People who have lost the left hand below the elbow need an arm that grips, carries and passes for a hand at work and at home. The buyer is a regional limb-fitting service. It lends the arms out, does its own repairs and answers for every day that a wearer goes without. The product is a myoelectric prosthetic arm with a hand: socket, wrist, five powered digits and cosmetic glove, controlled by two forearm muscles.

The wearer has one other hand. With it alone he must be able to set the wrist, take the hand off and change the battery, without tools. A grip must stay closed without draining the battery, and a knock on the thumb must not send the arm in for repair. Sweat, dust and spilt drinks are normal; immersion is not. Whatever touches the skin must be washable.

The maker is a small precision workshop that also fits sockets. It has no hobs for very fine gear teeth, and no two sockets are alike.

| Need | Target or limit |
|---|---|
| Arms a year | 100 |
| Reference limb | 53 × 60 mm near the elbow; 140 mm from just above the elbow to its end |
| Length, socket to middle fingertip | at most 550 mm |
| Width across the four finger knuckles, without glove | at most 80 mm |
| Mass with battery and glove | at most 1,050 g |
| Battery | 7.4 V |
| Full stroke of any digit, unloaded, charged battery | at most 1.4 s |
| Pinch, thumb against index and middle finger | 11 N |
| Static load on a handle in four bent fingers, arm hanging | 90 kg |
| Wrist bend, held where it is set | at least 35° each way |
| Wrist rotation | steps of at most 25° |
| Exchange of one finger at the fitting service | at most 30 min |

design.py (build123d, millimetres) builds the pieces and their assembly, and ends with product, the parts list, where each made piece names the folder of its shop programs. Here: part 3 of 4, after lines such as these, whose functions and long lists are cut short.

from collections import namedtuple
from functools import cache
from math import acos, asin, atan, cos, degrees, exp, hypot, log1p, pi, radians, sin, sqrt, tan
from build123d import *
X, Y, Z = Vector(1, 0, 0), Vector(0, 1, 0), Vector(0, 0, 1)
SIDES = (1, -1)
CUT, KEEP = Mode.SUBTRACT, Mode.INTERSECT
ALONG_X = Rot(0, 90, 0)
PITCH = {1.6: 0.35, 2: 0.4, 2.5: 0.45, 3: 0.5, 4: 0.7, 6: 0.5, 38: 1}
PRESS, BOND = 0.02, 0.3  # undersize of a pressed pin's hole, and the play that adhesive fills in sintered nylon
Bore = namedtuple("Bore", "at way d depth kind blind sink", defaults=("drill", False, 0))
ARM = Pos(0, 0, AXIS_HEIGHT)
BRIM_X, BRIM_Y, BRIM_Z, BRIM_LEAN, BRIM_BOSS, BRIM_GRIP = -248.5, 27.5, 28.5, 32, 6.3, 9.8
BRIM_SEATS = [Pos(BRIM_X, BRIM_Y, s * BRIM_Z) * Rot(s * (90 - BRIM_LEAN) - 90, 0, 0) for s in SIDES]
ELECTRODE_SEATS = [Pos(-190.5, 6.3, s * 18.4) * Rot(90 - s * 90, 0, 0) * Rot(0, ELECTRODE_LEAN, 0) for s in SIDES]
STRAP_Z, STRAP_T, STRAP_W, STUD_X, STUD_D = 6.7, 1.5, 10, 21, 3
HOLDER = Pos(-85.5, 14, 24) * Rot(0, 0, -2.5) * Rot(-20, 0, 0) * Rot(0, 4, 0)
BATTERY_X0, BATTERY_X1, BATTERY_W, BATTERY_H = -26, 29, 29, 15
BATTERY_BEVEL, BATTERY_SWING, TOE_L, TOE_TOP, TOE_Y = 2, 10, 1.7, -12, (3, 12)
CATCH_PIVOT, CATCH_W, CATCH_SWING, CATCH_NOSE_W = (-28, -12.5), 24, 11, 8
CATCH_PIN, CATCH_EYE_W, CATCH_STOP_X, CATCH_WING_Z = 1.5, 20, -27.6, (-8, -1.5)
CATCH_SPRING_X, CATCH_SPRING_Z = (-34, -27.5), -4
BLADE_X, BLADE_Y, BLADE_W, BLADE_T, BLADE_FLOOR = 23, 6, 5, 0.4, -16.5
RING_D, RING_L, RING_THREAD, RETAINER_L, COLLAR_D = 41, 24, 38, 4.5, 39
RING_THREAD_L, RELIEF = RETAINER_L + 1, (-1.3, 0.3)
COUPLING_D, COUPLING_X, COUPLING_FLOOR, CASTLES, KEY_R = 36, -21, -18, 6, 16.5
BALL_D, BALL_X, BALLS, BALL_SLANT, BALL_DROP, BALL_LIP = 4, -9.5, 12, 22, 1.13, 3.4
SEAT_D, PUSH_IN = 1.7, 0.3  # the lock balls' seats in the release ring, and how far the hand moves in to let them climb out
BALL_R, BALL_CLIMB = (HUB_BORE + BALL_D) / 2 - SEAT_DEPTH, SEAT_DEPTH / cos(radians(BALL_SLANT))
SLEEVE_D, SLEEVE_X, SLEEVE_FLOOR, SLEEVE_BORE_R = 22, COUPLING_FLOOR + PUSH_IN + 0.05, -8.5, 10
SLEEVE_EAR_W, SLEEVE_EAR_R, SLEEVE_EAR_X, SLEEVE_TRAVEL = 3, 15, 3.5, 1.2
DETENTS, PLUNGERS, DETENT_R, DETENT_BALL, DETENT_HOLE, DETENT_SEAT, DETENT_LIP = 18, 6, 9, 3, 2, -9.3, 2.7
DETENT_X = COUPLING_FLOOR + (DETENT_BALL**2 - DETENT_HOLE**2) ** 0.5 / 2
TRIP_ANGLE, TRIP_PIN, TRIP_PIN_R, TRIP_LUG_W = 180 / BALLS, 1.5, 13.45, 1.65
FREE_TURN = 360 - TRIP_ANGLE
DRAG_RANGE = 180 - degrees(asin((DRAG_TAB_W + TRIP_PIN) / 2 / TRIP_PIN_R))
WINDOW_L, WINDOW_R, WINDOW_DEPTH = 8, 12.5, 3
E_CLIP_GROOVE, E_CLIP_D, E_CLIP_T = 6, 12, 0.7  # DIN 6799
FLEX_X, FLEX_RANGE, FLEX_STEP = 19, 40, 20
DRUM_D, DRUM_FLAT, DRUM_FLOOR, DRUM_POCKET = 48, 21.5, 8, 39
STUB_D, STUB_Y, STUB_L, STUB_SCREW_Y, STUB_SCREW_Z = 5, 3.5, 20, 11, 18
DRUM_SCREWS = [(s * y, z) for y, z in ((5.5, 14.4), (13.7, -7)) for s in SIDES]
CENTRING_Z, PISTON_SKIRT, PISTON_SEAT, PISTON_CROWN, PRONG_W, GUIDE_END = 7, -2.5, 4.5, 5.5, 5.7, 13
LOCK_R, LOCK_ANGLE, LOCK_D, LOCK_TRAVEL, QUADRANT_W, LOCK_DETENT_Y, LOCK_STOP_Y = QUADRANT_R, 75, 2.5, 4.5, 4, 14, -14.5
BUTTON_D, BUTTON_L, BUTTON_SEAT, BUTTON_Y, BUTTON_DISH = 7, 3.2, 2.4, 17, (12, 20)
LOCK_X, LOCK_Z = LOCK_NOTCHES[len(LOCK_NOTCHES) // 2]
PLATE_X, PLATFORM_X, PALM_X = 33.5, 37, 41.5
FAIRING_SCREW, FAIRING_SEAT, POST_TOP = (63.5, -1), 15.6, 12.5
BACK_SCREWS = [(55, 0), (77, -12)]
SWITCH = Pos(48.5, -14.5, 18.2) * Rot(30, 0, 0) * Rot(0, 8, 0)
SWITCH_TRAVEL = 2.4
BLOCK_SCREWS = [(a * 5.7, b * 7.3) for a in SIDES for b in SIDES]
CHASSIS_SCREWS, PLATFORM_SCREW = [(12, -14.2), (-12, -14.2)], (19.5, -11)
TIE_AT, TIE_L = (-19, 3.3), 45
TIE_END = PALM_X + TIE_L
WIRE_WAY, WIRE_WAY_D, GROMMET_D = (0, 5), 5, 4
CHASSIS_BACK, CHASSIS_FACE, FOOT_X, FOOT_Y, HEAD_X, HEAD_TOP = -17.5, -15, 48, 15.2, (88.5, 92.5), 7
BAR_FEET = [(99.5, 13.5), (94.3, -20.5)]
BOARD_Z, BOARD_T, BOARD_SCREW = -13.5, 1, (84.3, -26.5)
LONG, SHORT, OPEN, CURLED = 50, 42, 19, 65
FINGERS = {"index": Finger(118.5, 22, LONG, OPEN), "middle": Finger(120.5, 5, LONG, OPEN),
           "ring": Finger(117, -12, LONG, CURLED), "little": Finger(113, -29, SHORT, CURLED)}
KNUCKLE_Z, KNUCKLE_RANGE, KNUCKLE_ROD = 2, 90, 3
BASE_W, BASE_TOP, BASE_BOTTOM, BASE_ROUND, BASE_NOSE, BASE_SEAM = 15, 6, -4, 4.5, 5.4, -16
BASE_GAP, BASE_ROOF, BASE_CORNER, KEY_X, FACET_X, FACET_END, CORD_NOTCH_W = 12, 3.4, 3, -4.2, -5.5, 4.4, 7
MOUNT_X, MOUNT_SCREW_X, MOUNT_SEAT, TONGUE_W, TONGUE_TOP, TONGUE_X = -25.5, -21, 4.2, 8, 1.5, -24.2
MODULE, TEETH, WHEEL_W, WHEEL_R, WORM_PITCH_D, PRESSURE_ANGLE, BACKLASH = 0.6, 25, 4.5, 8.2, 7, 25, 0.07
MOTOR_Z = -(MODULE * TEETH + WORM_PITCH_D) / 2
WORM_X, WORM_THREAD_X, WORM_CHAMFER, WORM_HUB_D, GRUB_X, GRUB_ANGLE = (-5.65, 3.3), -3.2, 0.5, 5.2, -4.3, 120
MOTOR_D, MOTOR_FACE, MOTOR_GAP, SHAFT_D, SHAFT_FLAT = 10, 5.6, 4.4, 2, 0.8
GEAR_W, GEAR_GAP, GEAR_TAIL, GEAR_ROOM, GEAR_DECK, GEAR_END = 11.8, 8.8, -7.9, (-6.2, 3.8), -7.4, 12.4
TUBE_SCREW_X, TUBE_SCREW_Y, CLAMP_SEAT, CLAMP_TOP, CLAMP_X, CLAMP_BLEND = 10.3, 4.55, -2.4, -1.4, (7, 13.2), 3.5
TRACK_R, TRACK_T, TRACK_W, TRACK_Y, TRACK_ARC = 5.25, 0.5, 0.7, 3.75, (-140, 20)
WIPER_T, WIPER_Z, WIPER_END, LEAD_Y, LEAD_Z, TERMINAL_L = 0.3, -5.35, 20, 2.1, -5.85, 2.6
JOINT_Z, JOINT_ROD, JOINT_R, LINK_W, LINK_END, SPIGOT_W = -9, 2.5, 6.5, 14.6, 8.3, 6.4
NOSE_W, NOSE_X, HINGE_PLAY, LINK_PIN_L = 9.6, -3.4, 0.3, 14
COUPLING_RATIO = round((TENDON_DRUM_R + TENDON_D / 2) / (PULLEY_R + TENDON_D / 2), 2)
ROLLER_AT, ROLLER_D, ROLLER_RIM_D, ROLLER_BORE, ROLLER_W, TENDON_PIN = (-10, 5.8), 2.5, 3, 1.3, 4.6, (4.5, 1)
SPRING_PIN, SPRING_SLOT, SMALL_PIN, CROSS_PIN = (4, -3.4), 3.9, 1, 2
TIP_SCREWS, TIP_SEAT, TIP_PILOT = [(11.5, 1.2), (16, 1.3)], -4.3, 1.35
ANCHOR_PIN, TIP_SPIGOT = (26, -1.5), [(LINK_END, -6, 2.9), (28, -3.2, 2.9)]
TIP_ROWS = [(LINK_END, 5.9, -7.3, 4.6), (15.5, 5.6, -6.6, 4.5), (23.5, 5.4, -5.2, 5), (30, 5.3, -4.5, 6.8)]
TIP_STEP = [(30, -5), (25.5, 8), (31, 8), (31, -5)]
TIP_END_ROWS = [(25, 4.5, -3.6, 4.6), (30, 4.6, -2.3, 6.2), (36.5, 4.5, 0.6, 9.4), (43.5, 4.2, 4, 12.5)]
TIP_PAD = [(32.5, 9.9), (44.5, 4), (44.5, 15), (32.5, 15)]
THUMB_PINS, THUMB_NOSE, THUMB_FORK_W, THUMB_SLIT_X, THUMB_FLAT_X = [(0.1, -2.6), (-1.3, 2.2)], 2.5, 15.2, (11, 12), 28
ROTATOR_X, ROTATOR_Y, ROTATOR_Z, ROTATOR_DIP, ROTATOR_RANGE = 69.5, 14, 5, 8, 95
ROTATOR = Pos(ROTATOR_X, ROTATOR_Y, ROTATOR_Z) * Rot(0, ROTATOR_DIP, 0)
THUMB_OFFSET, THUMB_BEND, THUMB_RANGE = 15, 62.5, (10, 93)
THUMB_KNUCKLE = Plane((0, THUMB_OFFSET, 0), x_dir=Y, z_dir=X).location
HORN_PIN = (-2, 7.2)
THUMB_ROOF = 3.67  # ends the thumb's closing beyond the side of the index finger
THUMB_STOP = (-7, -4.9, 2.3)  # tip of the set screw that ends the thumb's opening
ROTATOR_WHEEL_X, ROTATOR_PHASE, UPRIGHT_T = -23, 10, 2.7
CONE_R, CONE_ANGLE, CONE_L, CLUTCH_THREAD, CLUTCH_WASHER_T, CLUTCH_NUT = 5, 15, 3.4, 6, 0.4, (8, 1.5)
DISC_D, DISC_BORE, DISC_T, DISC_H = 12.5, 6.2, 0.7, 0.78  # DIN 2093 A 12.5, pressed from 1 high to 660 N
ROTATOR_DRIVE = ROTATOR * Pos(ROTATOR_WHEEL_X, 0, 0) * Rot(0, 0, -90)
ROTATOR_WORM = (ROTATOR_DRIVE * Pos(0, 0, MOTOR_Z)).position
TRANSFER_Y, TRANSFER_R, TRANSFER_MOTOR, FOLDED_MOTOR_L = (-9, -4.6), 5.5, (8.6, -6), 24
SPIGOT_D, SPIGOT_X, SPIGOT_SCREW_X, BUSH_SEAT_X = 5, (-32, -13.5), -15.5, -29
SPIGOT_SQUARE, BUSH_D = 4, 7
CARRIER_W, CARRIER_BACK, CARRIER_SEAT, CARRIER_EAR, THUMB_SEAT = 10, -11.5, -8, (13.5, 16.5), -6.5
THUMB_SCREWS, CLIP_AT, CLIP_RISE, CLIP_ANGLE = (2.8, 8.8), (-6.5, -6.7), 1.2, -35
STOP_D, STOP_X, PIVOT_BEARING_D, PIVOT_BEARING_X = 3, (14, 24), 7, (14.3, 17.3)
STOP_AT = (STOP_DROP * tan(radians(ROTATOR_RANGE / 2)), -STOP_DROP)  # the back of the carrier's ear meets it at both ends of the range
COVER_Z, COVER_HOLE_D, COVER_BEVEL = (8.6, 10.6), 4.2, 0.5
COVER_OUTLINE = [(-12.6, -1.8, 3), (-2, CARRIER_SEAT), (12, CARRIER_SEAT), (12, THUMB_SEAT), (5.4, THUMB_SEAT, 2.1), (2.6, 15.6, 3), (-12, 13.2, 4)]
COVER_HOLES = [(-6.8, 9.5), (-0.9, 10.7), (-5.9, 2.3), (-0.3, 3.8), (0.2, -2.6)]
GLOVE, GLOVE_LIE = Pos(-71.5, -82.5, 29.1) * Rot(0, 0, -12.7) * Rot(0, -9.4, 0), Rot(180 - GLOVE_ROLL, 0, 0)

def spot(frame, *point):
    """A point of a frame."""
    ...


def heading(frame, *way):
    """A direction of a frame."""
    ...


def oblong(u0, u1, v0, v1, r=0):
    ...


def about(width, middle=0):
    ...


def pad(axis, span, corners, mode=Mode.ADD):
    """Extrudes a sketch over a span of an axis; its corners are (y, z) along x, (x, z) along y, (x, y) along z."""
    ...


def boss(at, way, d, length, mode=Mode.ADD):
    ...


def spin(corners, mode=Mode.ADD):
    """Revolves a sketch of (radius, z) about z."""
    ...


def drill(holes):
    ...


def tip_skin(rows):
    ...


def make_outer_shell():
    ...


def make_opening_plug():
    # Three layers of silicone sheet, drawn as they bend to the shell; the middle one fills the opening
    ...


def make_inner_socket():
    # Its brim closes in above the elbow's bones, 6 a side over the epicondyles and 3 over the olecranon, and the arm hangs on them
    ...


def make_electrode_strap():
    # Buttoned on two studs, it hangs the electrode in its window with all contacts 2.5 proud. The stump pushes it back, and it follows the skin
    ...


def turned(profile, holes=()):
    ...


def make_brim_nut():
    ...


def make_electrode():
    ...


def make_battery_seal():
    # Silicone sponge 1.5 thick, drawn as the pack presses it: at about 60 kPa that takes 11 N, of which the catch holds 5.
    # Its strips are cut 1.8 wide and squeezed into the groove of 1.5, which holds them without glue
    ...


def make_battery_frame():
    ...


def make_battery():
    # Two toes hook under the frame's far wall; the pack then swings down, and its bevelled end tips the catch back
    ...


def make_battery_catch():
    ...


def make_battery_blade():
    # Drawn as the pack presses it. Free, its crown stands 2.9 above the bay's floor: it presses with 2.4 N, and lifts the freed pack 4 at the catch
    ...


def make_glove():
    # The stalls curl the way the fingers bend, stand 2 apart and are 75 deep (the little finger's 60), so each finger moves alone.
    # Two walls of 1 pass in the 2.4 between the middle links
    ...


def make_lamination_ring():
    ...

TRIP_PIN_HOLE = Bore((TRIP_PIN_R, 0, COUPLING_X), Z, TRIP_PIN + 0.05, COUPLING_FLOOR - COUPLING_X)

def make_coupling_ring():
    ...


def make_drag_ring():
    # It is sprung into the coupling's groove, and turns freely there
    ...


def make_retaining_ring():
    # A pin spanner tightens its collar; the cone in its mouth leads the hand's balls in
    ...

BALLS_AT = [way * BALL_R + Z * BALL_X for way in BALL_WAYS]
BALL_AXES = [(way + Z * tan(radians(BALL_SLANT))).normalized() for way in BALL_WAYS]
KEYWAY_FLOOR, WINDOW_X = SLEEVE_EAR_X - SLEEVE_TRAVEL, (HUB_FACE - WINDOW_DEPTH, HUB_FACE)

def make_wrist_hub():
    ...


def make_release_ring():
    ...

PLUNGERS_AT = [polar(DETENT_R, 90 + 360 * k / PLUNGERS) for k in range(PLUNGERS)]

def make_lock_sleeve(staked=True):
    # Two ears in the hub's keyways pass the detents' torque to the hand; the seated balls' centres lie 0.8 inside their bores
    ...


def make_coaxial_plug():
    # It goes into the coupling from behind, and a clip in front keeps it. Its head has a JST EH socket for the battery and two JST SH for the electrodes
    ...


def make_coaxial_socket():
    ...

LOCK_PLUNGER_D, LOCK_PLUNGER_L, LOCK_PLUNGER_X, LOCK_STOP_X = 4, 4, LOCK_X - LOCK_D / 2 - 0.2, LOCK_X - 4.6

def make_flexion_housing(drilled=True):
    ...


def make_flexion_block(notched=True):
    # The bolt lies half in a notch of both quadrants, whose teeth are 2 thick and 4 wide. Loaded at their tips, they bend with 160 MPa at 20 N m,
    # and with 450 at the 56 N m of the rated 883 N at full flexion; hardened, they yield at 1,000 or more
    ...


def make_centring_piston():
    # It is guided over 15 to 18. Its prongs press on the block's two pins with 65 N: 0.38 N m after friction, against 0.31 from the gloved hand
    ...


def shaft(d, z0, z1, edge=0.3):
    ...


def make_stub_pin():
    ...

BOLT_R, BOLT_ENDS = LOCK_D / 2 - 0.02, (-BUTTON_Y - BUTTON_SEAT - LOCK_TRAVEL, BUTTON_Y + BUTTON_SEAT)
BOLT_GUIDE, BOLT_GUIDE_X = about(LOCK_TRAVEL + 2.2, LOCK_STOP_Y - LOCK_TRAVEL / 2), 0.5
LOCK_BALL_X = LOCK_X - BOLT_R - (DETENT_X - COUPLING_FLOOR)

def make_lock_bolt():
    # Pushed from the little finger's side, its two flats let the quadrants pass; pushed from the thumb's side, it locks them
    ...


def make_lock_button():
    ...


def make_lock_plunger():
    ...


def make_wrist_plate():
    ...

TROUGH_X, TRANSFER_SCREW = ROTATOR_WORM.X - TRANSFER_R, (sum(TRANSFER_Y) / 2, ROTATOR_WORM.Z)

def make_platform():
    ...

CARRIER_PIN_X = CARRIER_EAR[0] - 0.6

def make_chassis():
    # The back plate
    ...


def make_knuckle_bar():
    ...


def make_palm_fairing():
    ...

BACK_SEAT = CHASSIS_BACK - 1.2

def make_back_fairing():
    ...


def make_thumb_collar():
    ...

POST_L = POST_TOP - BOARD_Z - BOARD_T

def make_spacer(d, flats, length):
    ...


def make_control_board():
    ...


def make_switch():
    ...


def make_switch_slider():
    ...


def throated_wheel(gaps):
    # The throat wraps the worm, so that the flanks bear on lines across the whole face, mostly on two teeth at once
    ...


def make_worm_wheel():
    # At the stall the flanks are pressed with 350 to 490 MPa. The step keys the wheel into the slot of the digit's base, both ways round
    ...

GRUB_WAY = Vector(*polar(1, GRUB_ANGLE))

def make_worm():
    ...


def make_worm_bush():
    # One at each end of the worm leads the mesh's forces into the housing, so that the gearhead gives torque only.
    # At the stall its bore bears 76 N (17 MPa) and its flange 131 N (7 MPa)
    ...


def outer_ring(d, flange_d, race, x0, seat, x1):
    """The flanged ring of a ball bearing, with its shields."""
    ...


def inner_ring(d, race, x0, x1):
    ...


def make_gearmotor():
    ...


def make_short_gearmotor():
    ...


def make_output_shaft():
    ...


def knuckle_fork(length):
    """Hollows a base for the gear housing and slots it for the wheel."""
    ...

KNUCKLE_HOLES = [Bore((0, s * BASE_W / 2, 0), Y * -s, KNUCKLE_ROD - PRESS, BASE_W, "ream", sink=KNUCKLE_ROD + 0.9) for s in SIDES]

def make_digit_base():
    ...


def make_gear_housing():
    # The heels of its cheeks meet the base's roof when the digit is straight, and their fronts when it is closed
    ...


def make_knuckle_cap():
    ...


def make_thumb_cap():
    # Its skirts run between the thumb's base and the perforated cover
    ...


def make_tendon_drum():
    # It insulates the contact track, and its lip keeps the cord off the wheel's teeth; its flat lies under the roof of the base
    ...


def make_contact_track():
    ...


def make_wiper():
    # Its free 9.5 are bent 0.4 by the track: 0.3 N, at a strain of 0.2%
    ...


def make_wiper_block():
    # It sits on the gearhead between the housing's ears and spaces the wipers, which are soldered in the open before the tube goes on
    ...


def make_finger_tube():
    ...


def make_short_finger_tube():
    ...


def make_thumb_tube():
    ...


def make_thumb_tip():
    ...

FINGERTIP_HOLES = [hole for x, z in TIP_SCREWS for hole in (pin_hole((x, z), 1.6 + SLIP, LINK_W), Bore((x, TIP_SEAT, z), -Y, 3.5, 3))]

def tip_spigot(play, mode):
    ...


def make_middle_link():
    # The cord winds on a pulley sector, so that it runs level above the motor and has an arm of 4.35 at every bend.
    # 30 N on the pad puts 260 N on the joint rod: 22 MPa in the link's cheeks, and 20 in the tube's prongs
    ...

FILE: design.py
def make_fingertip():
    with BuildPart() as tip:
        add(tip_skin(TIP_ROWS))
        pad("y", about(LINK_W), TIP_STEP, CUT)
        add(tip_skin(TIP_END_ROWS))
        pad("y", about(LINK_W), TIP_PAD, CUT)
        tip_spigot(0.15, CUT)
        drill(FINGERTIP_HOLES)
    return tip.part


# It runs on an ISO 8750 pin, which springs out to 1.15
TENDON_ROLLER = [(d / 2, s * z) for s in SIDES for d, z in ((ROLLER_BORE, ROLLER_W / 2), (ROLLER_RIM_D, ROLLER_W / 2), (ROLLER_RIM_D, ROLLER_W / 2 - 0.3), (ROLLER_D, ROLLER_W / 2 - 0.7))[::s]]


def make_tendon_roller():
    return turned(TENDON_ROLLER)


# Thumb rotator

THUMB_FOOT = THUMB_SEAT - THUMB_OFFSET
THUMB_BASE_HOLES = [KNUCKLE_HOLES[0], *[Bore((THUMB_FOOT, 0, z), X, 2.5, 5.8, "tap", True) for z in THUMB_SCREWS],
                    Bore((*THUMB_STOP[:2], BASE_ROOF), Z, 2, 8.6, "tap"), Bore((HORN_PIN[0], BASE_W / 2, HORN_PIN[1]), -Y, 1.5 - PRESS, BASE_W, "ream")]


def make_thumb_base():
    with BuildPart() as base:
        pad("y", about(BASE_W), [(THUMB_FOOT, -1.5), (-17, BASE_BOTTOM), (BASE_NOSE, BASE_BOTTOM, 4), (BASE_NOSE, 5.4, 3), (0.4, 5.4, 1.6),
                                (0.4, 8.6), (-8, 12, 15), (THUMB_FOOT, 12)])
        knuckle_fork(13)
        pad("z", (0, THUMB_ROOF), oblong(-1.5, 10, *about(BASE_GAP), 2.1), CUT)
        drill(THUMB_BASE_HOLES)
    return base.part


THUMB_COVER_HOLES = [*[Bore((x, y, COVER_Z[1]), -Z, COVER_HOLE_D, COVER_Z[1] - COVER_Z[0], sink=COVER_HOLE_D + 0.5) for x, y in COVER_HOLES],
                     *[Bore((x, CARRIER_SEAT, 0), Y, 2.7, THUMB_SEAT - CARRIER_SEAT) for x in THUMB_SCREWS]]


def make_thumb_cover():
    with BuildPart() as cover:
        pad("z", COVER_Z, COVER_OUTLINE)
        chamfer(cover.edges().group_by(Axis.Z)[-1], COVER_BEVEL)
        pad("z", (-CARRIER_W / 2, COVER_Z[0]), oblong(-2, 12, CARRIER_SEAT, THUMB_SEAT))  # its foot lies under the thumb base
        drill(THUMB_COVER_HOLES)
    return cover.part


CARRIER_REAR, SQUARE_END = -18, -9
THUMB_CARRIER_HOLES = [Bore((CARRIER_REAR, 0, 0), X, SPIGOT_SQUARE + 0.1, SQUARE_END - CARRIER_REAR),
                       Bore((CARRIER_EAR[1], 0, 0), -X, PIVOT_BEARING_D, CARRIER_EAR[1] - CARRIER_EAR[0], "ream"),
                       Bore((SPIGOT_SCREW_X, 0, CARRIER_W / 2), -Z, 2.2, CARRIER_W / 2 - 1),
                       *[Bore((x, CARRIER_BACK, 0), Y, 2.7, CARRIER_SEAT - CARRIER_BACK, sink=5.7) for x in THUMB_SCREWS]]


def make_thumb_carrier():
    (ear0, ear1), half, toe = CARRIER_EAR, CARRIER_W / 2, STOP_AT[0] + 1
    with BuildPart() as carrier:
        pad("z", about(CARRIER_W), [(CARRIER_REAR, -4.5), (-13.5, -4.8, 3), (-1.5, CARRIER_BACK, 3), (ear1, CARRIER_BACK, 2), (ear1, toe), (ear0, toe),
                                   (ear0, CARRIER_SEAT, 1.55), (-2.6, CARRIER_SEAT, 1.6), (-10.5, -1.5, 3), (-14.8, 3.6, 8), (-17.2, 8), (CARRIER_REAR, 8)])
        pad("x", CARRIER_EAR, [(-2, half), (half, half, half), (half, -2.8, 1.6), (10, -2.8), (10, 7), (-2, 7)], CUT)  # rounds the ear above its toe
        drill(THUMB_CARRIER_HOLES)
        pad("x", (CARRIER_REAR, SQUARE_END), oblong(*about(SPIGOT_SQUARE), *about(SPIGOT_SQUARE), 0.2), CUT)
    return carrier.part


# A slip clutch lets the thumb be pushed round by hand or by a knock. The disc spring presses the wheel on the spigot's cone and the keyed washer on the wheel:
# they slip at 1.5 N m (2.2 if the grease is gone), above the drive's 0.98 and well below the 3.5 that the teeth bear
CONE_X, WASHER_X = about(WHEEL_W, ROTATOR_WHEEL_X)
CONE_TAPER, DISC_X, NUT_X = tan(radians(CONE_ANGLE)), WASHER_X + CLUTCH_WASHER_T, WASHER_X + CLUTCH_WASHER_T + DISC_H
ROTATOR_WHEEL_BLANK = [(CONE_R - WHEEL_W * CONE_TAPER, -WHEEL_W / 2), (WHEEL_R, -WHEEL_W / 2), (WHEEL_R, WHEEL_W / 2), (CONE_R, WHEEL_W / 2)]


def make_rotator_wheel():
    teeth = throated_wheel(range(TEETH))
    with BuildPart() as wheel:
        add(teeth)
        Cone(ROTATOR_WHEEL_BLANK[0][0], CONE_R, WHEEL_W, mode=CUT)
    return wheel.part


JOURNAL_R, CONE_END, SPIGOT_RELIEF_R, SPIGOT_FLATS = SPIGOT_D / 2 - 0.015, CONE_X + CONE_L, CLUTCH_THREAD / 2 - 0.35, SPIGOT_SQUARE - 0.03
SPIGOT_CONE = [(CONE_R, CONE_X), (CONE_R - CONE_L * CONE_TAPER, CONE_END)]
ROTATOR_SPIGOT = shaft(2 * JOURNAL_R, *SPIGOT_X)
ROTATOR_SPIGOT[3:3] = [(JOURNAL_R, CONE_X), *SPIGOT_CONE, (SPIGOT_RELIEF_R, CONE_END), (SPIGOT_RELIEF_R, WASHER_X), (CLUTCH_THREAD / 2, WASHER_X),
                       (CLUTCH_THREAD / 2, CARRIER_REAR), (JOURNAL_R, CARRIER_REAR)]
ROTATOR_SPIGOT_HOLES = [Bore((-SPIGOT_D / 2, 0, SPIGOT_SCREW_X), X, 2, SPIGOT_D, "tap")]


def make_rotator_spigot():
    # Its square drives the carrier, and the screw only draws one flat tight; two of the flats run on along the thread and key the clutch washer
    with BuildPart() as spigot:
        spin(ROTATOR_SPIGOT)
        for s in SIDES:
            flat = (s * SPIGOT_FLATS / 2, s * CLUTCH_THREAD)
            pad("z", (CARRIER_REAR, SPIGOT_X[1]), oblong(*flat, *about(2 * CLUTCH_THREAD)), CUT)
            pad("z", (CONE_END, SPIGOT_X[1]), oblong(*about(2 * CLUTCH_THREAD), *flat), CUT)
        drill(ROTATOR_SPIGOT_HOLES)
    return spigot.part


def make_clutch_washer():
    with BuildPart() as washer:
        with BuildSketch():
            Circle(DISC_D / 2 + 0.1)
        extrude(amount=CLUTCH_WASHER_T)
        with BuildSketch():
            Circle(CLUTCH_THREAD / 2 + 0.1)
            Rectangle(DISC_D, SPIGOT_SQUARE + 0.15, mode=KEEP)
        extrude(amount=CLUTCH_WASHER_T, mode=CUT)
    return washer.part


def make_disc_spring():
    return turned([(DISC_D / 2, 0), (DISC_D / 2, DISC_T), (DISC_BORE / 2, DISC_H), (DISC_BORE / 2, DISC_H - DISC_T)])


def make_clutch_nut():
    flats, height = CLUTCH_NUT
    with BuildPart() as nut:
        with BuildSketch():
            RegularPolygon(flats / 2, 6, major_radius=False)
            Circle(CLUTCH_THREAD / 2, mode=CUT)
        extrude(amount=height)
    return nut.part


BUSH_END = CONE_X - 0.05
PLATFORM_BUSH = [(SPIGOT_D / 2, SPIGOT_X[0]), (BUSH_D / 2 - 0.2, SPIGOT_X[0]), (BUSH_D / 2 + 0.015, SPIGOT_X[0] + 0.4), (BUSH_D / 2 + 0.015, BUSH_SEAT_X),
                 (4.15, BUSH_SEAT_X), (4.15, BUSH_END), (SPIGOT_D / 2, BUSH_END)]
CARRIER_SPACER = oblong(1.55, 2.15, PIVOT_BEARING_X[1], 18.85)
ROTATOR_STOP = shaft(STOP_D + 0.03, *STOP_X)


def make_lead_clip():
    # Its slit eye grips the thumb's lead on the carrier
    with BuildPart() as clip:
        pad("x", about(3.5), [(-1.5, CLIP_RISE), (-1.5, -1.4, 0.9), (1.5, -1.4, 0.9), (1.5, CLIP_RISE)])
        boss((-2, 0, 0), X, 1.25, 4, CUT)
        pad("x", about(4), oblong(*about(0.5), -2, 0), CUT)
    return clip.part


def make_platform_bush():
    return turned(PLATFORM_BUSH)


def make_carrier_spacer():
    return turned(CARRIER_SPACER)


def make_rotator_stop():
    return turned(ROTATOR_STOP)


def make_pivot_bearing_outer():
    return outer_ring(PIVOT_BEARING_D, 8.1, 2.15, PIVOT_BEARING_X[0], CARRIER_EAR[1], PIVOT_BEARING_X[1])


def make_pivot_bearing_inner():
    return inner_ring(3, 2.15, *PIVOT_BEARING_X)


def make_rotator_gearmotor():
    (x, _, z), (dx, dz), r = ROTATOR_WORM, TRANSFER_MOTOR, TRANSFER_R
    with BuildPart() as motor:
        pad("y", TRANSFER_Y, [(x - r, z + r), (x - r, z - r), (x + 1.8, z - r), (x + dx - 3, z + dz - r, 3), (x + dx + r, z + dz - r, 5), (x + dx + r, z + dz + 3, 4), (x + 2, z + r, 4)])
        boss((x, TRANSFER_Y[1], z), Y, MOTOR_D, ROTATOR_Y - MOTOR_FACE - TRANSFER_Y[1])  # planetary head
        boss((x + dx, TRANSFER_Y[1], z + dz), Y, MOTOR_D, FOLDED_MOTOR_L)
        boss((x, ROTATOR_Y - MOTOR_FACE, z), -Y, SHAFT_D + 0.04, 4.2, CUT)
        boss((TROUGH_X, *TRANSFER_SCREW), X, 2, 4, CUT)
    return motor.part


# Springs and standard parts

def coil(sizes, length):
    return turned(oblong(sizes.outer / 2 - sizes.wire, sizes.outer / 2, 0, length))


def make_dowel(d, length):
    return turned(shaft(d, 0, length, d / 10))


def make_ball(d):
    with BuildPart() as ball:
        Sphere(d / 2)
    return ball.part


def make_grommet():
    # Its tail lines the lead's hole in the flexion block
    bore, neck, lip, tail = 1.4, GROMMET_D / 2, WIRE_WAY_D / 2 - 0.1, FLEX_X + 5.5
    return turned([(bore, PLATE_X), (neck, PLATE_X - 2), (neck, tail), (lip, tail), (lip, PLATE_X), (neck, PLATE_X), (neck, PLATFORM_X), (lip, PLATFORM_X),
                   (lip, PLATFORM_X + 1, 0.3), (bore, PLATFORM_X + 1)])


def make_e_clip():
    with BuildPart() as clip:
        spin(oblong(E_CLIP_GROOVE / 2, E_CLIP_D / 2, 0, E_CLIP_T))
        pad("z", (0, E_CLIP_T), [(0, -2.6), (2.3, -2.6), (7, -3.8), (7, 3.8), (2.3, 2.6), (0, 2.6)], CUT)
    return clip.part


HEADS = {("ISO4762", 2): (3.8, 2), ("ISO4762", 2.5): (4.5, 2.5), ("ISO7380", 2.5): (4.7, 1.4), ("ISO7380", 3): (5.7, 1.65),
         ("ISO7045", 1.6): (3.2, 1.3), ("ISO7045", 2): (4, 1.6)}

def make_screw(standard, d, length, torx=False):
    r, (across, top) = d / 2, HEADS.get((standard, d), (2.24 * d, 0))
    head = {"ISO4762": [(r, 0), (across / 2, 0), (across / 2, top, 0.2), (0, top)],
            "ISO7380": [(r, 0), (across / 2, 0), (across / 2, 0.15 * top), (0.36 * across, top, 0.3 * across), (0, top)],
            "ISO7045": [(r, 0), (across / 2, 0), (across / 2, top, 0.55 * top), (0, top)],
            "ISO10642": [(r, r - across / 2), (across / 2, 0), (0, 0)],
            "ISO4026": [(r, 0), (0, 0)]}[standard]
    with BuildPart() as screw:
        spin([(0, -length), (0.76 * r, -length), (r, 0.24 * r - length), *head])
        with BuildSketch(Plane.XY.offset(top)):
            if torx:
                Circle(0.47 * d)
                with PolarLocations(0.51 * d, 6):
                    Circle(0.18 * d, mode=CUT)
            elif standard == "ISO7045":
                Rectangle(d, d / 4)
                Rectangle(d / 4, d)
            else:
                RegularPolygon(d * (0.25 if standard == "ISO4026" else 0.4), 6)
        extrude(amount=-0.4 * d, mode=CUT)
    return screw.part


# Places

def aim(frame, at, way):
    """The place at a point of a frame whose z runs along a direction of it."""
    return frame * Plane(Vector(at), z_dir=way).location


def span(a, b):
    return aim(Location(), a, b - a)


def crosswise(frame, at, length):
    """The place of a pin that lies across a frame's middle plane at (x, z)."""
    return aim(frame, (at[0], -length / 2, at[1]), Y)


def worm_place(housing, bend):
    """Turns a worm so that its thread lies between the wheel's teeth."""
    return housing * Pos(0, 0, MOTOR_Z) * ALONG_X * Rot(0, 0, 180 - TEETH * (90 - bend))


DIGITS = [*FINGERS, "thumb"]
BENDS = [*(f.bend for f in FINGERS.values()), THUMB_BEND]
LENGTHS = [*(f.length for f in FINGERS.values()), LONG]
WRIST, CARRIER, TUB, SLIDER = ARM * ALONG_X, ARM * ROTATOR, ARM * HOLDER, ARM * SWITCH * Pos(0, -SWITCH_TRAVEL / 2, 0)
BASES = [*(ARM * Pos(f.x, f.y, KNUCKLE_Z) for f in FINGERS.values()), CARRIER * THUMB_KNUCKLE]
TUBES = [base * Rot(0, -bend, 0) for base, bend in zip(BASES, BENDS)]
NOSES = [tube * Pos(length, 0, JOINT_Z) for tube, length in zip(TUBES, LENGTHS)]
LINKS = [nose * Rot(0, -COUPLING_RATIO * f.bend, 0) for nose, f in zip(NOSES, FINGERS.values())]
WORMS = [*map(worm_place, TUBES, BENDS), worm_place(ARM * ROTATOR_DRIVE, ROTATOR_PHASE)]
HOUSINGS = [*TUBES, ARM * ROTATOR_DRIVE]
CLIP = CARRIER * Pos(*CLIP_AT, -CARRIER_W / 2 - CLIP_RISE) * Rot(0, 0, CLIP_ANGLE)
ROTATOR_MOTOR = ARM * Pos(ROTATOR_WORM.X + TRANSFER_MOTOR[0], TRANSFER_Y[1], ROTATOR_WORM.Z + TRANSFER_MOTOR[1])
BOLT = ARM * Plane((LOCK_X, 0, LOCK_Z), x_dir=X, z_dir=Y).location * Rot(0, 0, -LOCK_ANGLE)

# Springs
Coil = namedtuple("Coil", "outer wire turns free tension", defaults=(0,))  # tension: the newtons wound into a spring that pulls
RETURN_COIL = Coil(3.6, 0.45, 36, 20.2, 1.3)  # 1.6 to 4.5 N, which bends its hooks with 330 to 920 MPa: a safety of 1.25 for millions of strokes
CENTRING_COIL = Coil(17.8, 1.6, 2, 21.5)  # 65 to 100 N
DETENT_COIL = Coil(2.8, 0.5, 7, 8.2)  # 13 N
RELEASE_COIL = Coil(2.8, 0.4, 7, 9.2)  # 3 to 12 N
CATCH_COIL = Coil(3, 0.4, 7, 9.3)  # 5 to 8 N: 3.5 N at the nail groove starts the catch
RETURN_ENDS = [(spot(nose, SPRING_PIN[0], 0, SPRING_PIN[1]), spot(link, ANCHOR_PIN[0], 0, ANCHOR_PIN[1])) for nose, link in zip(NOSES, LINKS)]
RELEASE_ENDS = [[spot(WRIST, s * end, s * WINDOW_R, sum(WINDOW_X) / 2) for end in about(WINDOW_L)] for s in SIDES]
RETURN_OPEN, RETURN_CURLED = [round((b - a).length, 2) - SMALL_PIN for a, b in RETURN_ENDS[1:3]]
CENTRING_L, DETENT_L, CATCH_SPRING_L = PISTON_SEAT - SLEEVE_FLOOR, 6.4, CATCH_SPRING_X[1] - CATCH_SPRING_X[0]


def make_return_spring(length=RETURN_OPEN):
    return coil(RETURN_COIL, length)


def make_centring_spring():
    return coil(CENTRING_COIL, CENTRING_L)


def make_detent_spring():
    return coil(DETENT_COIL, DETENT_L)


def make_release_spring():
    return coil(RELEASE_COIL, WINDOW_L)


def make_catch_spring():
    return coil(CATCH_COIL, CATCH_SPRING_L)


def copies(piece, places):
    return [place * piece for place in places]


if __name__ == "__main__":
    assembly = Compound(children=[
        ARM * make_outer_shell(),  # Outer shell-1
        ARM * make_inner_socket(),  # Inner socket-1
        ARM * make_opening_plug(),  # Opening plug-1
        *copies(make_brim_nut(), [ARM * seat for seat in BRIM_SEATS]),  # Brim nut
        *copies(make_screw("ISO10642", 4, 8), [aim(ARM * seat, (0, 0, -BRIM_GRIP), -Z) for seat in BRIM_SEATS]),  # Brim screw
        *copies(make_electrode(), [ARM * seat for seat in ELECTRODE_SEATS]),  # Electrode
        *copies(make_electrode_strap(), [ARM * seat * Pos(0, 0, STRAP_Z) for seat in ELECTRODE_SEATS]),  # Electrode strap
        TUB * make_battery_frame(),  # Battery frame-1
        TUB * make_battery_seal(),  # Battery seal-1
        TUB * make_battery(),  # Battery-1
        TUB * make_battery_catch(),  # Battery catch-1
        crosswise(TUB, CATCH_PIVOT, 32) * make_dowel(CATCH_PIN, 32),  # Catch pin-1
        aim(TUB, (CATCH_SPRING_X[0], 0, CATCH_SPRING_Z), X) * make_catch_spring(),  # Catch spring-1
        *copies(make_battery_blade(), [TUB * Pos(BLADE_X, s * BLADE_Y, BLADE_FLOOR) for s in SIDES]),  # Battery blade
        GLOVE * make_glove(),  # Glove-1
        WRIST * make_lamination_ring(),  # Lamination ring-1
        WRIST * Pos(KEY_R, 0, -RING_L) * make_dowel(2, 5),  # Key pin-1
        WRIST * make_coupling_ring(),  # Coupling ring-1
        WRIST * Pos(TRIP_PIN_HOLE.at) * make_dowel(TRIP_PIN, 4),  # Trip pin-1
        WRIST * Pos(0, 0, COUPLING_FLOOR) * make_drag_ring(),  # Drag ring-1
        WRIST * make_retaining_ring(),  # Retaining ring-1
        WRIST * make_coaxial_plug(),  # Coaxial plug-1
        WRIST * Pos(0, 0, COUPLING_FLOOR) * make_e_clip(),  # Plug clip-1
        WRIST * make_coaxial_socket(),  # Coaxial socket-1
        WRIST * make_wrist_hub(),  # Wrist hub-1
        *copies(make_ball(BALL_D), [WRIST * Pos(at) for at in BALLS_AT]),  # Lock ball
        WRIST * make_release_ring(),  # Release ring-1
        *copies(make_release_spring(), [span(*ends) for ends in RELEASE_ENDS]),  # Release spring
        WRIST * make_lock_sleeve(),  # Lock sleeve-1
        *copies(make_ball(DETENT_BALL), [WRIST * Pos(*at, DETENT_X) for at in PLUNGERS_AT]),  # Detent ball
        *copies(make_detent_spring(), [WRIST * Pos(*at, DETENT_SEAT - DETENT_L) for at in PLUNGERS_AT]),  # Detent spring
        WRIST * Pos(0, 0, SLEEVE_FLOOR) * make_centring_spring(),  # Centring spring-1
        WRIST * make_centring_piston(),  # Centring piston-1
        ARM * make_flexion_housing(),  # Flexion housing-1
        *copies(make_screw("ISO4762", 2.5, 6), [aim(ARM, (DRUM_FLOOR, y, z), X) for y, z in DRUM_SCREWS]),  # Housing screw
        BOLT * make_lock_bolt(),  # Lock bolt-1
        *copies(make_lock_button(), [aim(BOLT, Z * (end + s * BUTTON_SEAT), Z * -s) for s, end in zip(SIDES, BOLT_ENDS)]),  # Lock button
        aim(ARM, (LOCK_PLUNGER_X, LOCK_DETENT_Y, LOCK_Z), X) * make_lock_plunger(),  # Lock plunger-1
        ARM * Pos(LOCK_BALL_X, LOCK_DETENT_Y, LOCK_Z) * make_ball(DETENT_BALL),  # Lock plunger ball-1
        aim(ARM, (LOCK_X - BOLT_GUIDE_X - 4.03, LOCK_STOP_Y, LOCK_Z), -X) * make_screw("ISO4026", 1.6, 4),  # Lock stop-1
        ARM * make_flexion_block(),  # Flexion block-1
        *copies(make_dowel(2, 16), [crosswise(ARM, (FLEX_X, s * CENTRING_Z), 16) for s in SIDES]),  # Block pin
        *copies(make_stub_pin(), [ARM * Plane((FLEX_X, s * STUB_Y, 0), x_dir=Z, z_dir=Y * s).location for s in SIDES]),  # Stub pin
        *copies(make_screw("ISO4762", 2, 20), [ARM * Pos(FLEX_X, s * STUB_SCREW_Y, STUB_SCREW_Z) for s in SIDES]),  # Stub screw
        ARM * make_wrist_plate(),  # Wrist plate-1
        ARM * Pos(0, *WIRE_WAY) * ALONG_X * make_grommet(),  # Grommet-1
        *copies(make_screw("ISO10642", 2.5, 8), [aim(ARM, (PLATFORM_X, y, z), X) for y, z in BLOCK_SCREWS]),  # Block screw
        ARM * make_platform(),  # Platform-1
        aim(ARM, (PLATE_X, *PLATFORM_SCREW), -X) * make_screw("ISO10642", 3, 8),  # Platform screw-1
        ARM * make_chassis(),  # Chassis-1
        *copies(make_screw("ISO10642", 3, 14), [aim(ARM, (PLATE_X, y, z), -X) for y, z in (*CHASSIS_SCREWS, TIE_AT)]),  # Chassis screw
        aim(ARM, (TIE_END, *TIE_AT), -X) * make_spacer(3, 5, TIE_L),  # Tie rod-1
        ARM * make_knuckle_bar(),  # Knuckle bar-1
        *copies(make_screw("ISO10642", 3, 8), [aim(ARM, (x, y, CHASSIS_BACK), -Z) for x, y in BAR_FEET]),  # Bar screw
        ARM * Pos(0, 0, BOARD_Z) * make_control_board(),  # Control board-1
        ARM * Pos(*BOARD_SCREW, BOARD_Z + BOARD_T) * make_screw("ISO7045", 2, 5),  # Board screw-1
        ARM * Pos(*FAIRING_SCREW, BOARD_Z + BOARD_T) * make_spacer(2.5, 4, POST_L),  # Fairing post-1
        ARM * make_palm_fairing(),  # Palm fairing-1
        ARM * Pos(*FAIRING_SCREW, FAIRING_SEAT) * make_screw("ISO7380", 2.5, 8, torx=True),  # Fairing screw-1
        ARM * SWITCH * make_switch(),  # Switch-1
        SLIDER * make_switch_slider(),  # Switch slider-1
        ARM * make_back_fairing(),  # Back fairing-1
        *copies(make_screw("ISO7380", 2.5, 4), [aim(ARM, (x, y, BACK_SEAT), -Z) for x, y in BACK_SCREWS]),  # Back screw
        ARM * make_thumb_collar(),  # Thumb collar-1
        ARM * make_rotator_gearmotor(),  # Rotator gearmotor-1
        WORMS[5] * make_output_shaft(),  # Rotator shaft-1
        aim(ARM, (PLATFORM_X, *TRANSFER_SCREW), -X) * make_screw("ISO10642", 2, 6),  # Rotator screw-1
        ARM * ROTATOR_DRIVE * Rot(0, ROTATOR_PHASE, 0) * Rot(90, 0, 0) * make_rotator_wheel(),  # Rotator wheel-1
        CARRIER * ALONG_X * make_rotator_spigot(),  # Rotator spigot-1
        CARRIER * ALONG_X * Pos(0, 0, WASHER_X) * make_clutch_washer(),  # Clutch washer-1
        CARRIER * ALONG_X * Pos(0, 0, DISC_X) * make_disc_spring(),  # Clutch spring-1
        CARRIER * ALONG_X * Pos(0, 0, NUT_X) * make_clutch_nut(),  # Clutch nut-1
        CARRIER * ALONG_X * make_platform_bush(),  # Platform bush-1
        CARRIER * make_thumb_carrier(),  # Thumb carrier-1
        CARRIER * Pos(SPIGOT_SCREW_X, 0, CARRIER_W / 2) * make_screw("ISO4762", 2, 6),  # Spigot screw-1
        CARRIER * ALONG_X * make_pivot_bearing_outer(),  # Pivot bearing outer-1
        CARRIER * ALONG_X * make_pivot_bearing_inner(),  # Pivot bearing inner-1
        CARRIER * ALONG_X * make_carrier_spacer(),  # Carrier spacer-1
        CARRIER * Pos(0, *STOP_AT) * ALONG_X * make_rotator_stop(),  # Rotator stop-1
        aim(CARRIER, (CARRIER_PIN_X, 0, 0), X) * make_dowel(3, 10),  # Carrier pin-1
        CLIP * make_lead_clip(),  # Lead clip-1
        CARRIER * make_thumb_cover(),  # Thumb cover-1
        BASES[4] * make_thumb_base(),  # Thumb base-1
        crosswise(BASES[4], HORN_PIN, 14) * make_dowel(1.5, 14),  # Horn pin-1
        BASES[4] * Pos(THUMB_STOP) * Pos(0, 0, 8) * make_screw("ISO4026", 2, 8),  # Thumb stop-1
        *copies(make_screw("ISO10642", 2.5, 10), [aim(CARRIER, (x, CARRIER_BACK, 0), -Y) for x in THUMB_SCREWS]),  # Thumb screw
        *copies(make_digit_base(), BASES[:4]),  # Digit base
        *copies(make_screw("ISO7380", 3, 8, torx=True), [base * Pos(MOUNT_SCREW_X, 0, MOUNT_SEAT) for base in BASES[:4]]),  # Digit screw
        *copies(make_worm_wheel(), [base * Rot(90, 0, 0) for base in BASES]),  # Worm wheel
        *copies(make_tendon_drum(), [base * Rot(0, 0, 90 + s * 90) * Rot(90, 0, 0) * Pos(0, 0, WHEEL_W / 2) for base in BASES for s in SIDES]),  # Tendon drum
        *copies(make_contact_track(), [base * Pos(0, s * TRACK_Y, 0) * Rot(90, 0, 0) for base in BASES for s in SIDES]),  # Contact track
        *copies(make_dowel(KNUCKLE_ROD, BASE_W), [crosswise(base, (0, 0), BASE_W) for base in BASES]),  # Knuckle rod
        *copies(make_gear_housing(), TUBES),  # Gear housing
        *copies(make_worm(), WORMS),  # Worm
        *copies(make_worm_bush(), [aim(housing, (x, 0, MOTOR_Z), X * -s) for housing in HOUSINGS for x, s in zip(GEAR_ROOM, SIDES)]),  # Worm bush
        *copies(make_screw("ISO4026", 1.6, 2), [aim(worm, GRUB_WAY * (SHAFT_FLAT + 2) + Z * GRUB_X, GRUB_WAY) for worm in WORMS]),  # Worm screw
        *copies(make_gearmotor(), [*TUBES[:3], TUBES[4]]),  # Gearmotor
        *copies(make_output_shaft(), [*WORMS[:3], WORMS[4]]),  # Output shaft
        TUBES[3] * make_short_gearmotor(),  # Short gearmotor-1
        WORMS[3] * make_output_shaft(),  # Short gearmotor shaft-1
        *copies(make_wiper_block(), TUBES),  # Wiper block
        *copies(make_wiper(), [tube * Pos(0, 0, WIPER_Z - WIPER_T / 2) * Rot(90 - s * 90, 0, 0) for tube in TUBES for s in SIDES]),  # Wiper
        *copies(make_finger_tube(), TUBES[:3]),  # Finger tube
        TUBES[3] * make_short_finger_tube(),  # Short finger tube-1
        TUBES[4] * make_thumb_tube(),  # Thumb tube-1
        *copies(make_screw("ISO7045", 1.6, 3, torx=True), [tube * Pos(TUBE_SCREW_X, s * TUBE_SCREW_Y, CLAMP_SEAT) for tube in TUBES for s in SIDES]),  # Tube screw
        *copies(make_knuckle_cap(), TUBES[:4]),  # Knuckle cap
        TUBES[4] * make_thumb_cap(),  # Thumb cap-1
        *copies(make_tendon_roller(), [crosswise(nose, ROLLER_AT, 0) for nose in NOSES[:4]]),  # Tendon roller
        *copies(make_dowel(SMALL_PIN, 8), [crosswise(nose, ROLLER_AT, 8) for nose in NOSES[:4]]),  # Roller pin
        *copies(make_dowel(SMALL_PIN, 8), [crosswise(nose, SPRING_PIN, 8) for nose in NOSES[:4]]),  # Spring pin
        *copies(make_middle_link(), LINKS),  # Middle link
        *copies(make_dowel(JOINT_ROD, LINK_PIN_L), [crosswise(link, (0, 0), LINK_PIN_L) for link in LINKS]),  # Joint rod
        *copies(make_dowel(CROSS_PIN, LINK_PIN_L), [crosswise(link, TENDON_PIN, LINK_PIN_L) for link in LINKS]),  # Tendon pin
        *copies(make_dowel(SMALL_PIN, 6), [crosswise(link, ANCHOR_PIN, 6) for link in LINKS]),  # Anchor pin
        LINKS[0] * make_fingertip(),  # Index tip-1
        *copies(make_fingertip(), LINKS[1:]),  # Fingertip
        *copies(make_screw("ISO7045", 1.6, 8, torx=True), [aim(link, (x, TIP_SEAT, z), -Y) for link in LINKS for x, z in TIP_SCREWS]),  # Tip screw
        *copies(make_return_spring(), [span(*ends) * Pos(0, 0, SMALL_PIN / 2) for ends in RETURN_ENDS[:2]]),  # Return spring
        *copies(make_return_spring(RETURN_CURLED), [span(*ends) * Pos(0, 0, SMALL_PIN / 2) for ends in RETURN_ENDS[2:]]),  # Stretched return spring
        NOSES[4] * make_thumb_tip(),  # Thumb tip-1
        *copies(make_dowel(CROSS_PIN, 15), [crosswise(NOSES[4], at, 15) for at in THUMB_PINS]),  # Thumb pin
    ])

    def made(material, finish, *names, **more):
        return {name: {"folder": name.lower().replace(" ", "_"), "material": material, "finish": finish, **more} for name in names}

    def bought(unit, *names, **more):
        return {name: {"bought": unit, **more} for name in names}

    def thread(male, d, start, end):
        return {"male": male, "d": d, "pitch": PITCH[d], "from": start, "to": end}

    def spacer_threads(d, length):
        return [thread(True, d, (0, 0, 0), (0, 0, -2 * d)), thread(False, d, (0, 0, length), (0, 0, length - 3 * d))]

    def every(name, count):
        return [f"{name}-{k + 1}" for k in range(count)]

    def pair(name, n):
        return [f"{name}-{2 * n - 1}", f"{name}-{2 * n}"]

    def put(names, frame=None, *moves):
        step = {"put": [names] if isinstance(names, str) else names}
        if len(moves) == 1:
            return {**step, "from": heading(frame, moves[0]).normalized(), "travel": moves[0].length}
        return {**step, "path": [heading(frame, move) for move in moves]} if moves else step

    SKIN, BLACK, SILVER = "#d9a273 paint", "#1c1c1e plastic", "aluminium"
    COAX = "coaxial wrist plug and socket, 5-pole slip ring, 5 A"
    SLIDE_SWITCH = "slide switch 12 V 0.1 A"
    MOTOR = "coreless DC gear motor 10 x 40, 4.5 V 1.5 W, 64:1, with locating peg"
    SHORT_MOTOR = "coreless DC gear motor 10 x 32, 4.5 V 0.75 W, 64:1, with locating peg"
    FOLDED_MOTOR = "folded coreless DC gear motor 10 mm, 4.5 V 1.5 W, 4:1 and 16:1"
    PLUNGER = "press-in spring plunger 4 x 5 with a 3 mm ball, 2.5 to 6 N"
    pieces = {
        **made("PA12", SKIN, "Outer shell"),
        **made("PA12", "#cfa27c paint", "Inner socket"),
        **made("PA12", "#d2935f plastic", "Battery frame", "Battery catch"),
        **made("silicone", "#c08552 rubber", "Glove", "Electrode strap", "Opening plug", "Battery seal"),
        **made("PA12", BLACK, "Palm fairing", "Back fairing", "Thumb collar", "Finger tube", "Short finger tube", "Thumb tube", "Knuckle cap", "Thumb cap",
               "Middle link", "Fingertip", "Thumb tip", "Lead clip", "Wiper block"),
        **made("PA12", "#cfc8bc paint", "Index tip"),
        **made("aluminium 7075-T6", SILVER, "Wrist plate", "Platform", "Chassis", "Knuckle bar", "Digit base", "Gear housing", "Thumb carrier",
               "Thumb cover", "Thumb base", "Wrist hub"),
        **made("stainless steel 304", "stainless steel", "Lock sleeve", set=True),
        **made("stainless spring steel 301", "stainless steel", "Drag ring", flexible=True),
        **made("stainless spring steel 301", "stainless steel", "Clutch washer"),
        **made("aluminium 7075-T6", "green anodised aluminium", "Rotator stop"),
        **made("aluminium 7075-T6", "#101012 paint", "Flexion housing", "Lock button"),
        **bought("hexagon spacer M2.5 x 25, male-female, 4 across flats", "Fairing post", finish=SILVER, grams=1, threads=spacer_threads(2.5, POST_L)),
        **bought("hexagon spacer M3 x 45, male-female, 5 across flats, A2-70", "Tie rod", finish="stainless steel", grams=7.5, threads=spacer_threads(3, TIE_L)),
        **made("aluminium 7075-T6", SILVER, "Lamination ring", threads=[thread(False, RING_THREAD, (0, 0, 0), (0, 0, -RING_THREAD_L))]),
        **made("stainless steel 420", "stainless steel", "Retaining ring", threads=[thread(True, RING_THREAD, (0, 0, RELIEF[0]), (0, 0, -RETAINER_L))]),
        **made("stainless steel 303", "stainless steel", "Stub pin", "Carrier spacer"),
        **made("stainless steel 420", "stainless steel", "Coupling ring", "Release ring", "Lock bolt", "Flexion block"),
        **made("stainless steel 420", "stainless steel", "Rotator spigot", threads=[thread(True, CLUTCH_THREAD, (0, 0, WASHER_X), (0, 0, CARRIER_REAR))]),
        **made("case-hardening steel 16MnCr5", "blackened steel", "Worm"),
        **made("bronze CuAl10", "bronze", "Worm wheel"),
        **made("phosphor bronze", "bronze", "Rotator wheel", "Worm bush", "Platform bush", "Centring piston"),
        **made("phosphor bronze", "gold", "Contact track"),
        **made("phosphor bronze", "gold", "Wiper", "Battery blade", flexible=True),
        **made("brass C360", "brass", "Brim nut"),
        **made("acetal (POM)", "white plastic", "Tendon roller"),
        **made("phenolic laminate", BLACK, "Tendon drum"),
        # The two return springs are one part, drawn at the lengths that it has in an open and in a curled finger
        **made("spring steel", "zinc steel", "Return spring", "Stretched return spring", "Centring spring", "Detent spring", "Release spring"),
        **made("stainless steel 304", "stainless steel", "Catch spring"),
        **made("FR4", "green plastic", "Control board"),
        **bought("myoelectric electrode with amplifier, 6 to 8.4 V", "Electrode", finish="#c9a184 plastic", grams=4.5),
        **bought("Li-ion battery pack 7.4 V 900 mAh with fuse, protection circuit and thermistor", "Battery", finish="#d2935f plastic", grams=48),
        **bought(COAX, "Coaxial plug", "Coaxial socket", finish=BLACK, grams=3),
        **bought(SLIDE_SWITCH, "Switch", "Switch slider", finish=BLACK, grams=0.3),
        **bought(MOTOR, "Gearmotor", finish="blackened steel", grams=17),
        **bought(MOTOR, "Output shaft", finish="steel", grams=0.5),
        **bought(SHORT_MOTOR, "Short gearmotor", finish="blackened steel", grams=14),
        **bought(SHORT_MOTOR, "Short gearmotor shaft", finish="steel", grams=0.5),
        **bought(FOLDED_MOTOR, "Rotator gearmotor", finish="steel", grams=20, threads=[thread(False, 2, (TROUGH_X, *TRANSFER_SCREW), (TROUGH_X + 4, *TRANSFER_SCREW))]),
        **bought(FOLDED_MOTOR, "Rotator shaft", finish="steel", grams=0.5),
        **bought("disc spring DIN 2093 A 12.5 x 6.2 x 0.7", "Clutch spring", finish="blackened steel", material="spring steel"),
        **bought("thin hexagon nut M6 x 0.5, 8 across flats, 1.5 high", "Clutch nut", finish="stainless steel", material="stainless steel 303",
                 threads=[thread(False, CLUTCH_THREAD, (0, 0, 0), (0, 0, CLUTCH_NUT[1]))]),
        **bought("flanged ball bearing F683ZZ 3 x 7 x 3", "Pivot bearing outer", "Pivot bearing inner", finish="steel", material="bearing steel 100Cr6"),
        **bought(PLUNGER, "Lock plunger", "Lock plunger ball", finish="stainless steel", material="stainless steel 420"),
        **{name: {"bought": f"hardened hinge pin {size}, knurled at one end", "finish": "stainless steel", "material": "stainless steel 420"} for name, size in {
            "Joint rod": "2.5 x 14", "Tendon pin": "2 x 14", "Catch pin": "1.5 x 32"}.items()},
        **bought("hardened dowel pin ISO 8734 3 x 15", "Knuckle rod", finish="stainless steel", material="stainless steel 420"),
        **bought("rubber grommet 2.8 x 4 with a tail of 9", "Grommet", finish="black rubber", material="silicone", grams=0.1),
        **bought("ISO4762 M2x20", "Stub screw", finish="blackened steel"),
        **bought("ISO7045 M1.6x3", "Tube screw", finish="blackened steel"),
        # These two carry the bent wrist's load, and are of class 10.9 or higher
        **bought("ISO4762 M2.5x6", "Housing screw", finish="blackened steel"),
        **bought("ISO10642 M2.5x8", "Block screw", finish="blackened steel"),
        **bought("thread-forming screw for plastics 1.6 x 8, pan head, A2", "Tip screw", finish="stainless steel", material="stainless steel 304",
                 threads=[{**thread(True, 1.6, (0, 0, 0), (0, 0, -8)), "pitch": -0.64}]),
        **bought("ISO4762 M2x6", "Spigot screw", finish="blackened steel"),
        **{name: {"bought": size, "finish": "stainless steel"} for name, size in {
            "Brim screw": "ISO10642 M4x8", "Lock stop": "ISO4026 M1.6x4",
            "Platform screw": "ISO10642 M3x8", "Chassis screw": "ISO10642 M3x14", "Bar screw": "ISO10642 M3x8", "Board screw": "ISO7045 M2x5",
            "Fairing screw": "ISO7380 M2.5x8", "Back screw": "ISO7380 M2.5x4", "Rotator screw": "ISO10642 M2x6", "Thumb screw": "ISO10642 M2.5x10",
            "Digit screw": "ISO7380 M3x8", "Worm screw": "ISO4026 M1.6x2", "Thumb stop": "ISO4026 M2x8", "Horn pin": "ISO2338 1.5x14",
            "Key pin": "ISO2338 2x5", "Block pin": "ISO2338 2x16", "Trip pin": "ISO2338 1.5x4",
            "Carrier pin": "ISO2338 3x10", "Lock ball": "BALL 4", "Detent ball": "BALL 3", "Plug clip": "DIN6799 6"}.items()},
        **{name: {"bought": f"coiled spring pin ISO 8750 {size}", "finish": "stainless steel", "material": "stainless steel 420"} for name, size in {
            "Roller pin": "1 x 8", "Spring pin": "1 x 8", "Anchor pin": "1 x 6", "Thumb pin": "2 x 15"}.items()},
    }

    bodies = {
        "forearm": [],
        "battery": ["Battery-1"],
        "catch": ["Battery catch-1"],
        "drag ring": ["Drag ring-1"],
        "wrist": ["Wrist hub-1", *every("Release spring", 2), "Flexion housing-1", *every("Housing screw", 4), "Lock stop-1", "Lock plunger-1",
                  *every("Stub pin", 2), *every("Stub screw", 2)],
        "release ring": ["Release ring-1"],
        **{f"ball {n}": [f"Lock ball-{n}"] for n in range(1, BALLS + 1)},
        "sleeve": ["Lock sleeve-1", "Coaxial socket-1", *every("Detent spring", PLUNGERS), "Centring spring-1"],
        **{f"detent {n}": [f"Detent ball-{n}"] for n in range(1, PLUNGERS + 1)},
        "piston": ["Centring piston-1"],
        "bolt": ["Lock bolt-1", *every("Lock button", 2)],
        "bolt detent": ["Lock plunger ball-1"],
        "palm": ["Flexion block-1", *every("Block pin", 2), "Wrist plate-1", "Grommet-1", *every("Block screw", 4), "Platform-1", "Platform screw-1", "Chassis-1",
                 *every("Chassis screw", 3), "Knuckle bar-1", *every("Bar screw", 2), "Control board-1", "Board screw-1", "Fairing post-1", "Palm fairing-1",
                 "Fairing screw-1", "Switch-1", "Back fairing-1", *every("Back screw", 2), "Thumb collar-1", "Rotator gearmotor-1", "Rotator screw-1",
                 "Platform bush-1", "Carrier pin-1", "Pivot bearing inner-1", "Carrier spacer-1", "Rotator stop-1", "Tie rod-1",
                 *every("Digit screw", 4)],
        "slider": ["Switch slider-1"],
        "carrier": ["Rotator wheel-1", "Rotator spigot-1", "Clutch washer-1", "Clutch spring-1", "Clutch nut-1", "Thumb carrier-1", "Spigot screw-1", "Pivot bearing outer-1",
                    "Lead clip-1", "Thumb cover-1", "Horn pin-1", "Thumb stop-1", *every("Thumb screw", 2)],
    }
    # All screws in metal, and the retaining ring, are set with removable thread locker; worms, detents and piston are greased
    joins = [["Lamination ring-1", "Outer shell-1", "glue"], ["Battery frame-1", "Outer shell-1", "glue"], ["Catch pin-1", "Battery frame-1", "press"],
             ["Battery seal-1", "Battery frame-1", "press"], ["Opening plug-1", "Outer shell-1", "snap"],
             *[[f"Battery blade-{n}", "Battery frame-1", "glue"] for n in (1, 2)],
             *[[f"Electrode strap-{n}", held, "snap"] for n in (1, 2) for held in (f"Electrode-{n}", "Inner socket-1")],
             ["Key pin-1", "Lamination ring-1", "press"], ["Coaxial socket-1", "Lock sleeve-1", "glue"], ["Trip pin-1", "Coupling ring-1", "glue"],
             ["Lock plunger-1", "Flexion housing-1", "press"], *[[button, "Lock bolt-1", "glue"] for button in every("Lock button", 2)],
             ["Rotator stop-1", "Chassis-1", "press"], *[[f"Block pin-{n}", "Flexion block-1", "press"] for n in (1, 2)],
             ["Switch-1", "Palm fairing-1", "glue"], ["Thumb collar-1", "Platform-1", "glue"], ["Platform bush-1", "Platform-1", "press"],
             ["Carrier pin-1", "Chassis-1", "press"], ["Horn pin-1", "Thumb base-1", "press"],
             ["Lead clip-1", "Thumb carrier-1", "glue"]]

    def joint(name, kind, on, moves, frame, at, axis, **more):
        return {"name": name, "type": kind, "on": on, "moves": moves, "at": spot(frame, at), "axis": heading(frame, axis), **more}

    ORIGIN, RELEASED = (0, 0, 0), {"wrist rotation.turn": FREE_TURN, "wrist release": TRIP_ANGLE}
    joints = [
        joint("battery catch", "hinge", "forearm", "catch", TUB, (CATCH_PIVOT[0], 0, CATCH_PIVOT[1]), -Y, range=[0, CATCH_SWING]),
        # Catch and toes hold the pack in. With the catch drawn back it swings up about its far end, and a hand takes it out
        joint("battery", "turn-slide", "forearm", "battery", TUB, (BATTERY_X1, 0, 0), Z, about=heading(TUB, Y), range={"turn": [0, BATTERY_SWING], "slide": [0, 20]},
              comes_out=True, after={"battery catch": CATCH_SWING, "battery.turn": BATTERY_SWING}, holds_by=["Battery catch-1", "Battery-1"]),
        # Six balls at 13 N hold 0.9 N m, against 0.16 of the flexed hand. Where the release ring stops, the hand turns on to its full turn, and comes off
        joint("wrist rotation", "turn-slide", "forearm", "release ring", ARM, (BALL_X, 0, 0), X, range={"turn": about(2 * FREE_TURN), "slide": [-PUSH_IN, 25]}, comes_out=True,
              after=RELEASED, holds_by=["Detent ball-1", "Coupling ring-1"]),
        joint("drag ring", "hinge", "forearm", "drag ring", WRIST, Z * COUPLING_FLOOR, Z, range=about(2 * DRAG_RANGE)),
        joint("wrist release", "hinge", "release ring", "wrist", WRIST, ORIGIN, Z, range=about(2 * TRIP_ANGLE), after={"wrist rotation.slide": -PUSH_IN}),
        *[joint(f"ball {n}", "slide", "wrist", f"ball {n}", WRIST, at, -axis, range=[-BALL_CLIMB, BALL_DROP]) for n, (at, axis) in enumerate(zip(BALLS_AT, BALL_AXES), 1)],
        joint("release latch", "slide", "wrist", "sleeve", WRIST, ORIGIN, -Z, range=[0, SLEEVE_TRAVEL], after={**RELEASED, "wrist rotation.slide": SLEEVE_TRAVEL}),
        *[joint(f"detent {n}", "slide", "sleeve", f"detent {n}", WRIST, (*at, DETENT_X), Z, range=[0, 0.4 + PUSH_IN]) for n, at in enumerate(PLUNGERS_AT, 1)],
        joint("wrist centring", "slide", "wrist", "piston", WRIST, ORIGIN, -Z, range=[0, CENTRING_Z * sin(radians(FLEX_RANGE)) + 0.1]),
        joint("wrist lock", "slide", "wrist", "bolt", BOLT, ORIGIN, Z, range=[0, LOCK_TRAVEL], holds_by=["Lock plunger ball-1", "Lock bolt-1"]),
        joint("bolt detent", "slide", "wrist", "bolt detent", ARM, (LOCK_BALL_X, LOCK_DETENT_Y, LOCK_Z), -X, range=[0, 0.4]),
        joint("wrist flexion", "hinge", "wrist", "palm", ARM, (FLEX_X, 0, 0), -Y, range=[-FLEX_RANGE, FLEX_RANGE], after={"wrist lock": LOCK_TRAVEL},
              holds_by=["Lock bolt-1", "Flexion block-1"]),
        joint("switch", "slide", "palm", "slider", SLIDER, (0, 0, -4), Y, range=[0, SWITCH_TRAVEL], holds_by=["Switch slider-1", "Switch-1"]),
        joint("thumb rotation", "hinge", "palm", "carrier", CARRIER, ORIGIN, X, range=[0, ROTATOR_RANGE]),
    ]
    springs = [
        {"copy": "Catch spring-1", "from": ["forearm", spot(TUB, CATCH_SPRING_X[0], 0, CATCH_SPRING_Z)], "to": ["catch", spot(TUB, CATCH_SPRING_X[1], 0, CATCH_SPRING_Z)]},
        *[{"copy": f"Detent spring-{n}", "from": ["sleeve", spot(WRIST, *at, DETENT_SEAT)], "to": [f"detent {n}", spot(WRIST, *at, DETENT_SEAT - DETENT_L)]}
          for n, at in enumerate(PLUNGERS_AT, 1)],
        *[{"copy": f"Release spring-{n}", "from": ["wrist", start], "to": ["release ring", end], "window": True} for n, (start, end) in enumerate(RELEASE_ENDS, 1)],
        {"copy": "Centring spring-1", "from": ["sleeve", spot(WRIST, 0, 0, SLEEVE_FLOOR)], "to": ["piston", spot(WRIST, 0, 0, PISTON_SEAT)]},
    ]
    couples, drives, tendons, bends, knuckle_stops, order = [], [], [], [], [], []
    MOTORS = [*[(f"Gearmotor-{n}", f"Output shaft-{n}") for n in (1, 2, 3)], ("Short gearmotor-1", "Short gearmotor shaft-1"),
              ("Gearmotor-4", "Output shaft-4"), ("Rotator gearmotor-1", "Rotator shaft-1")]
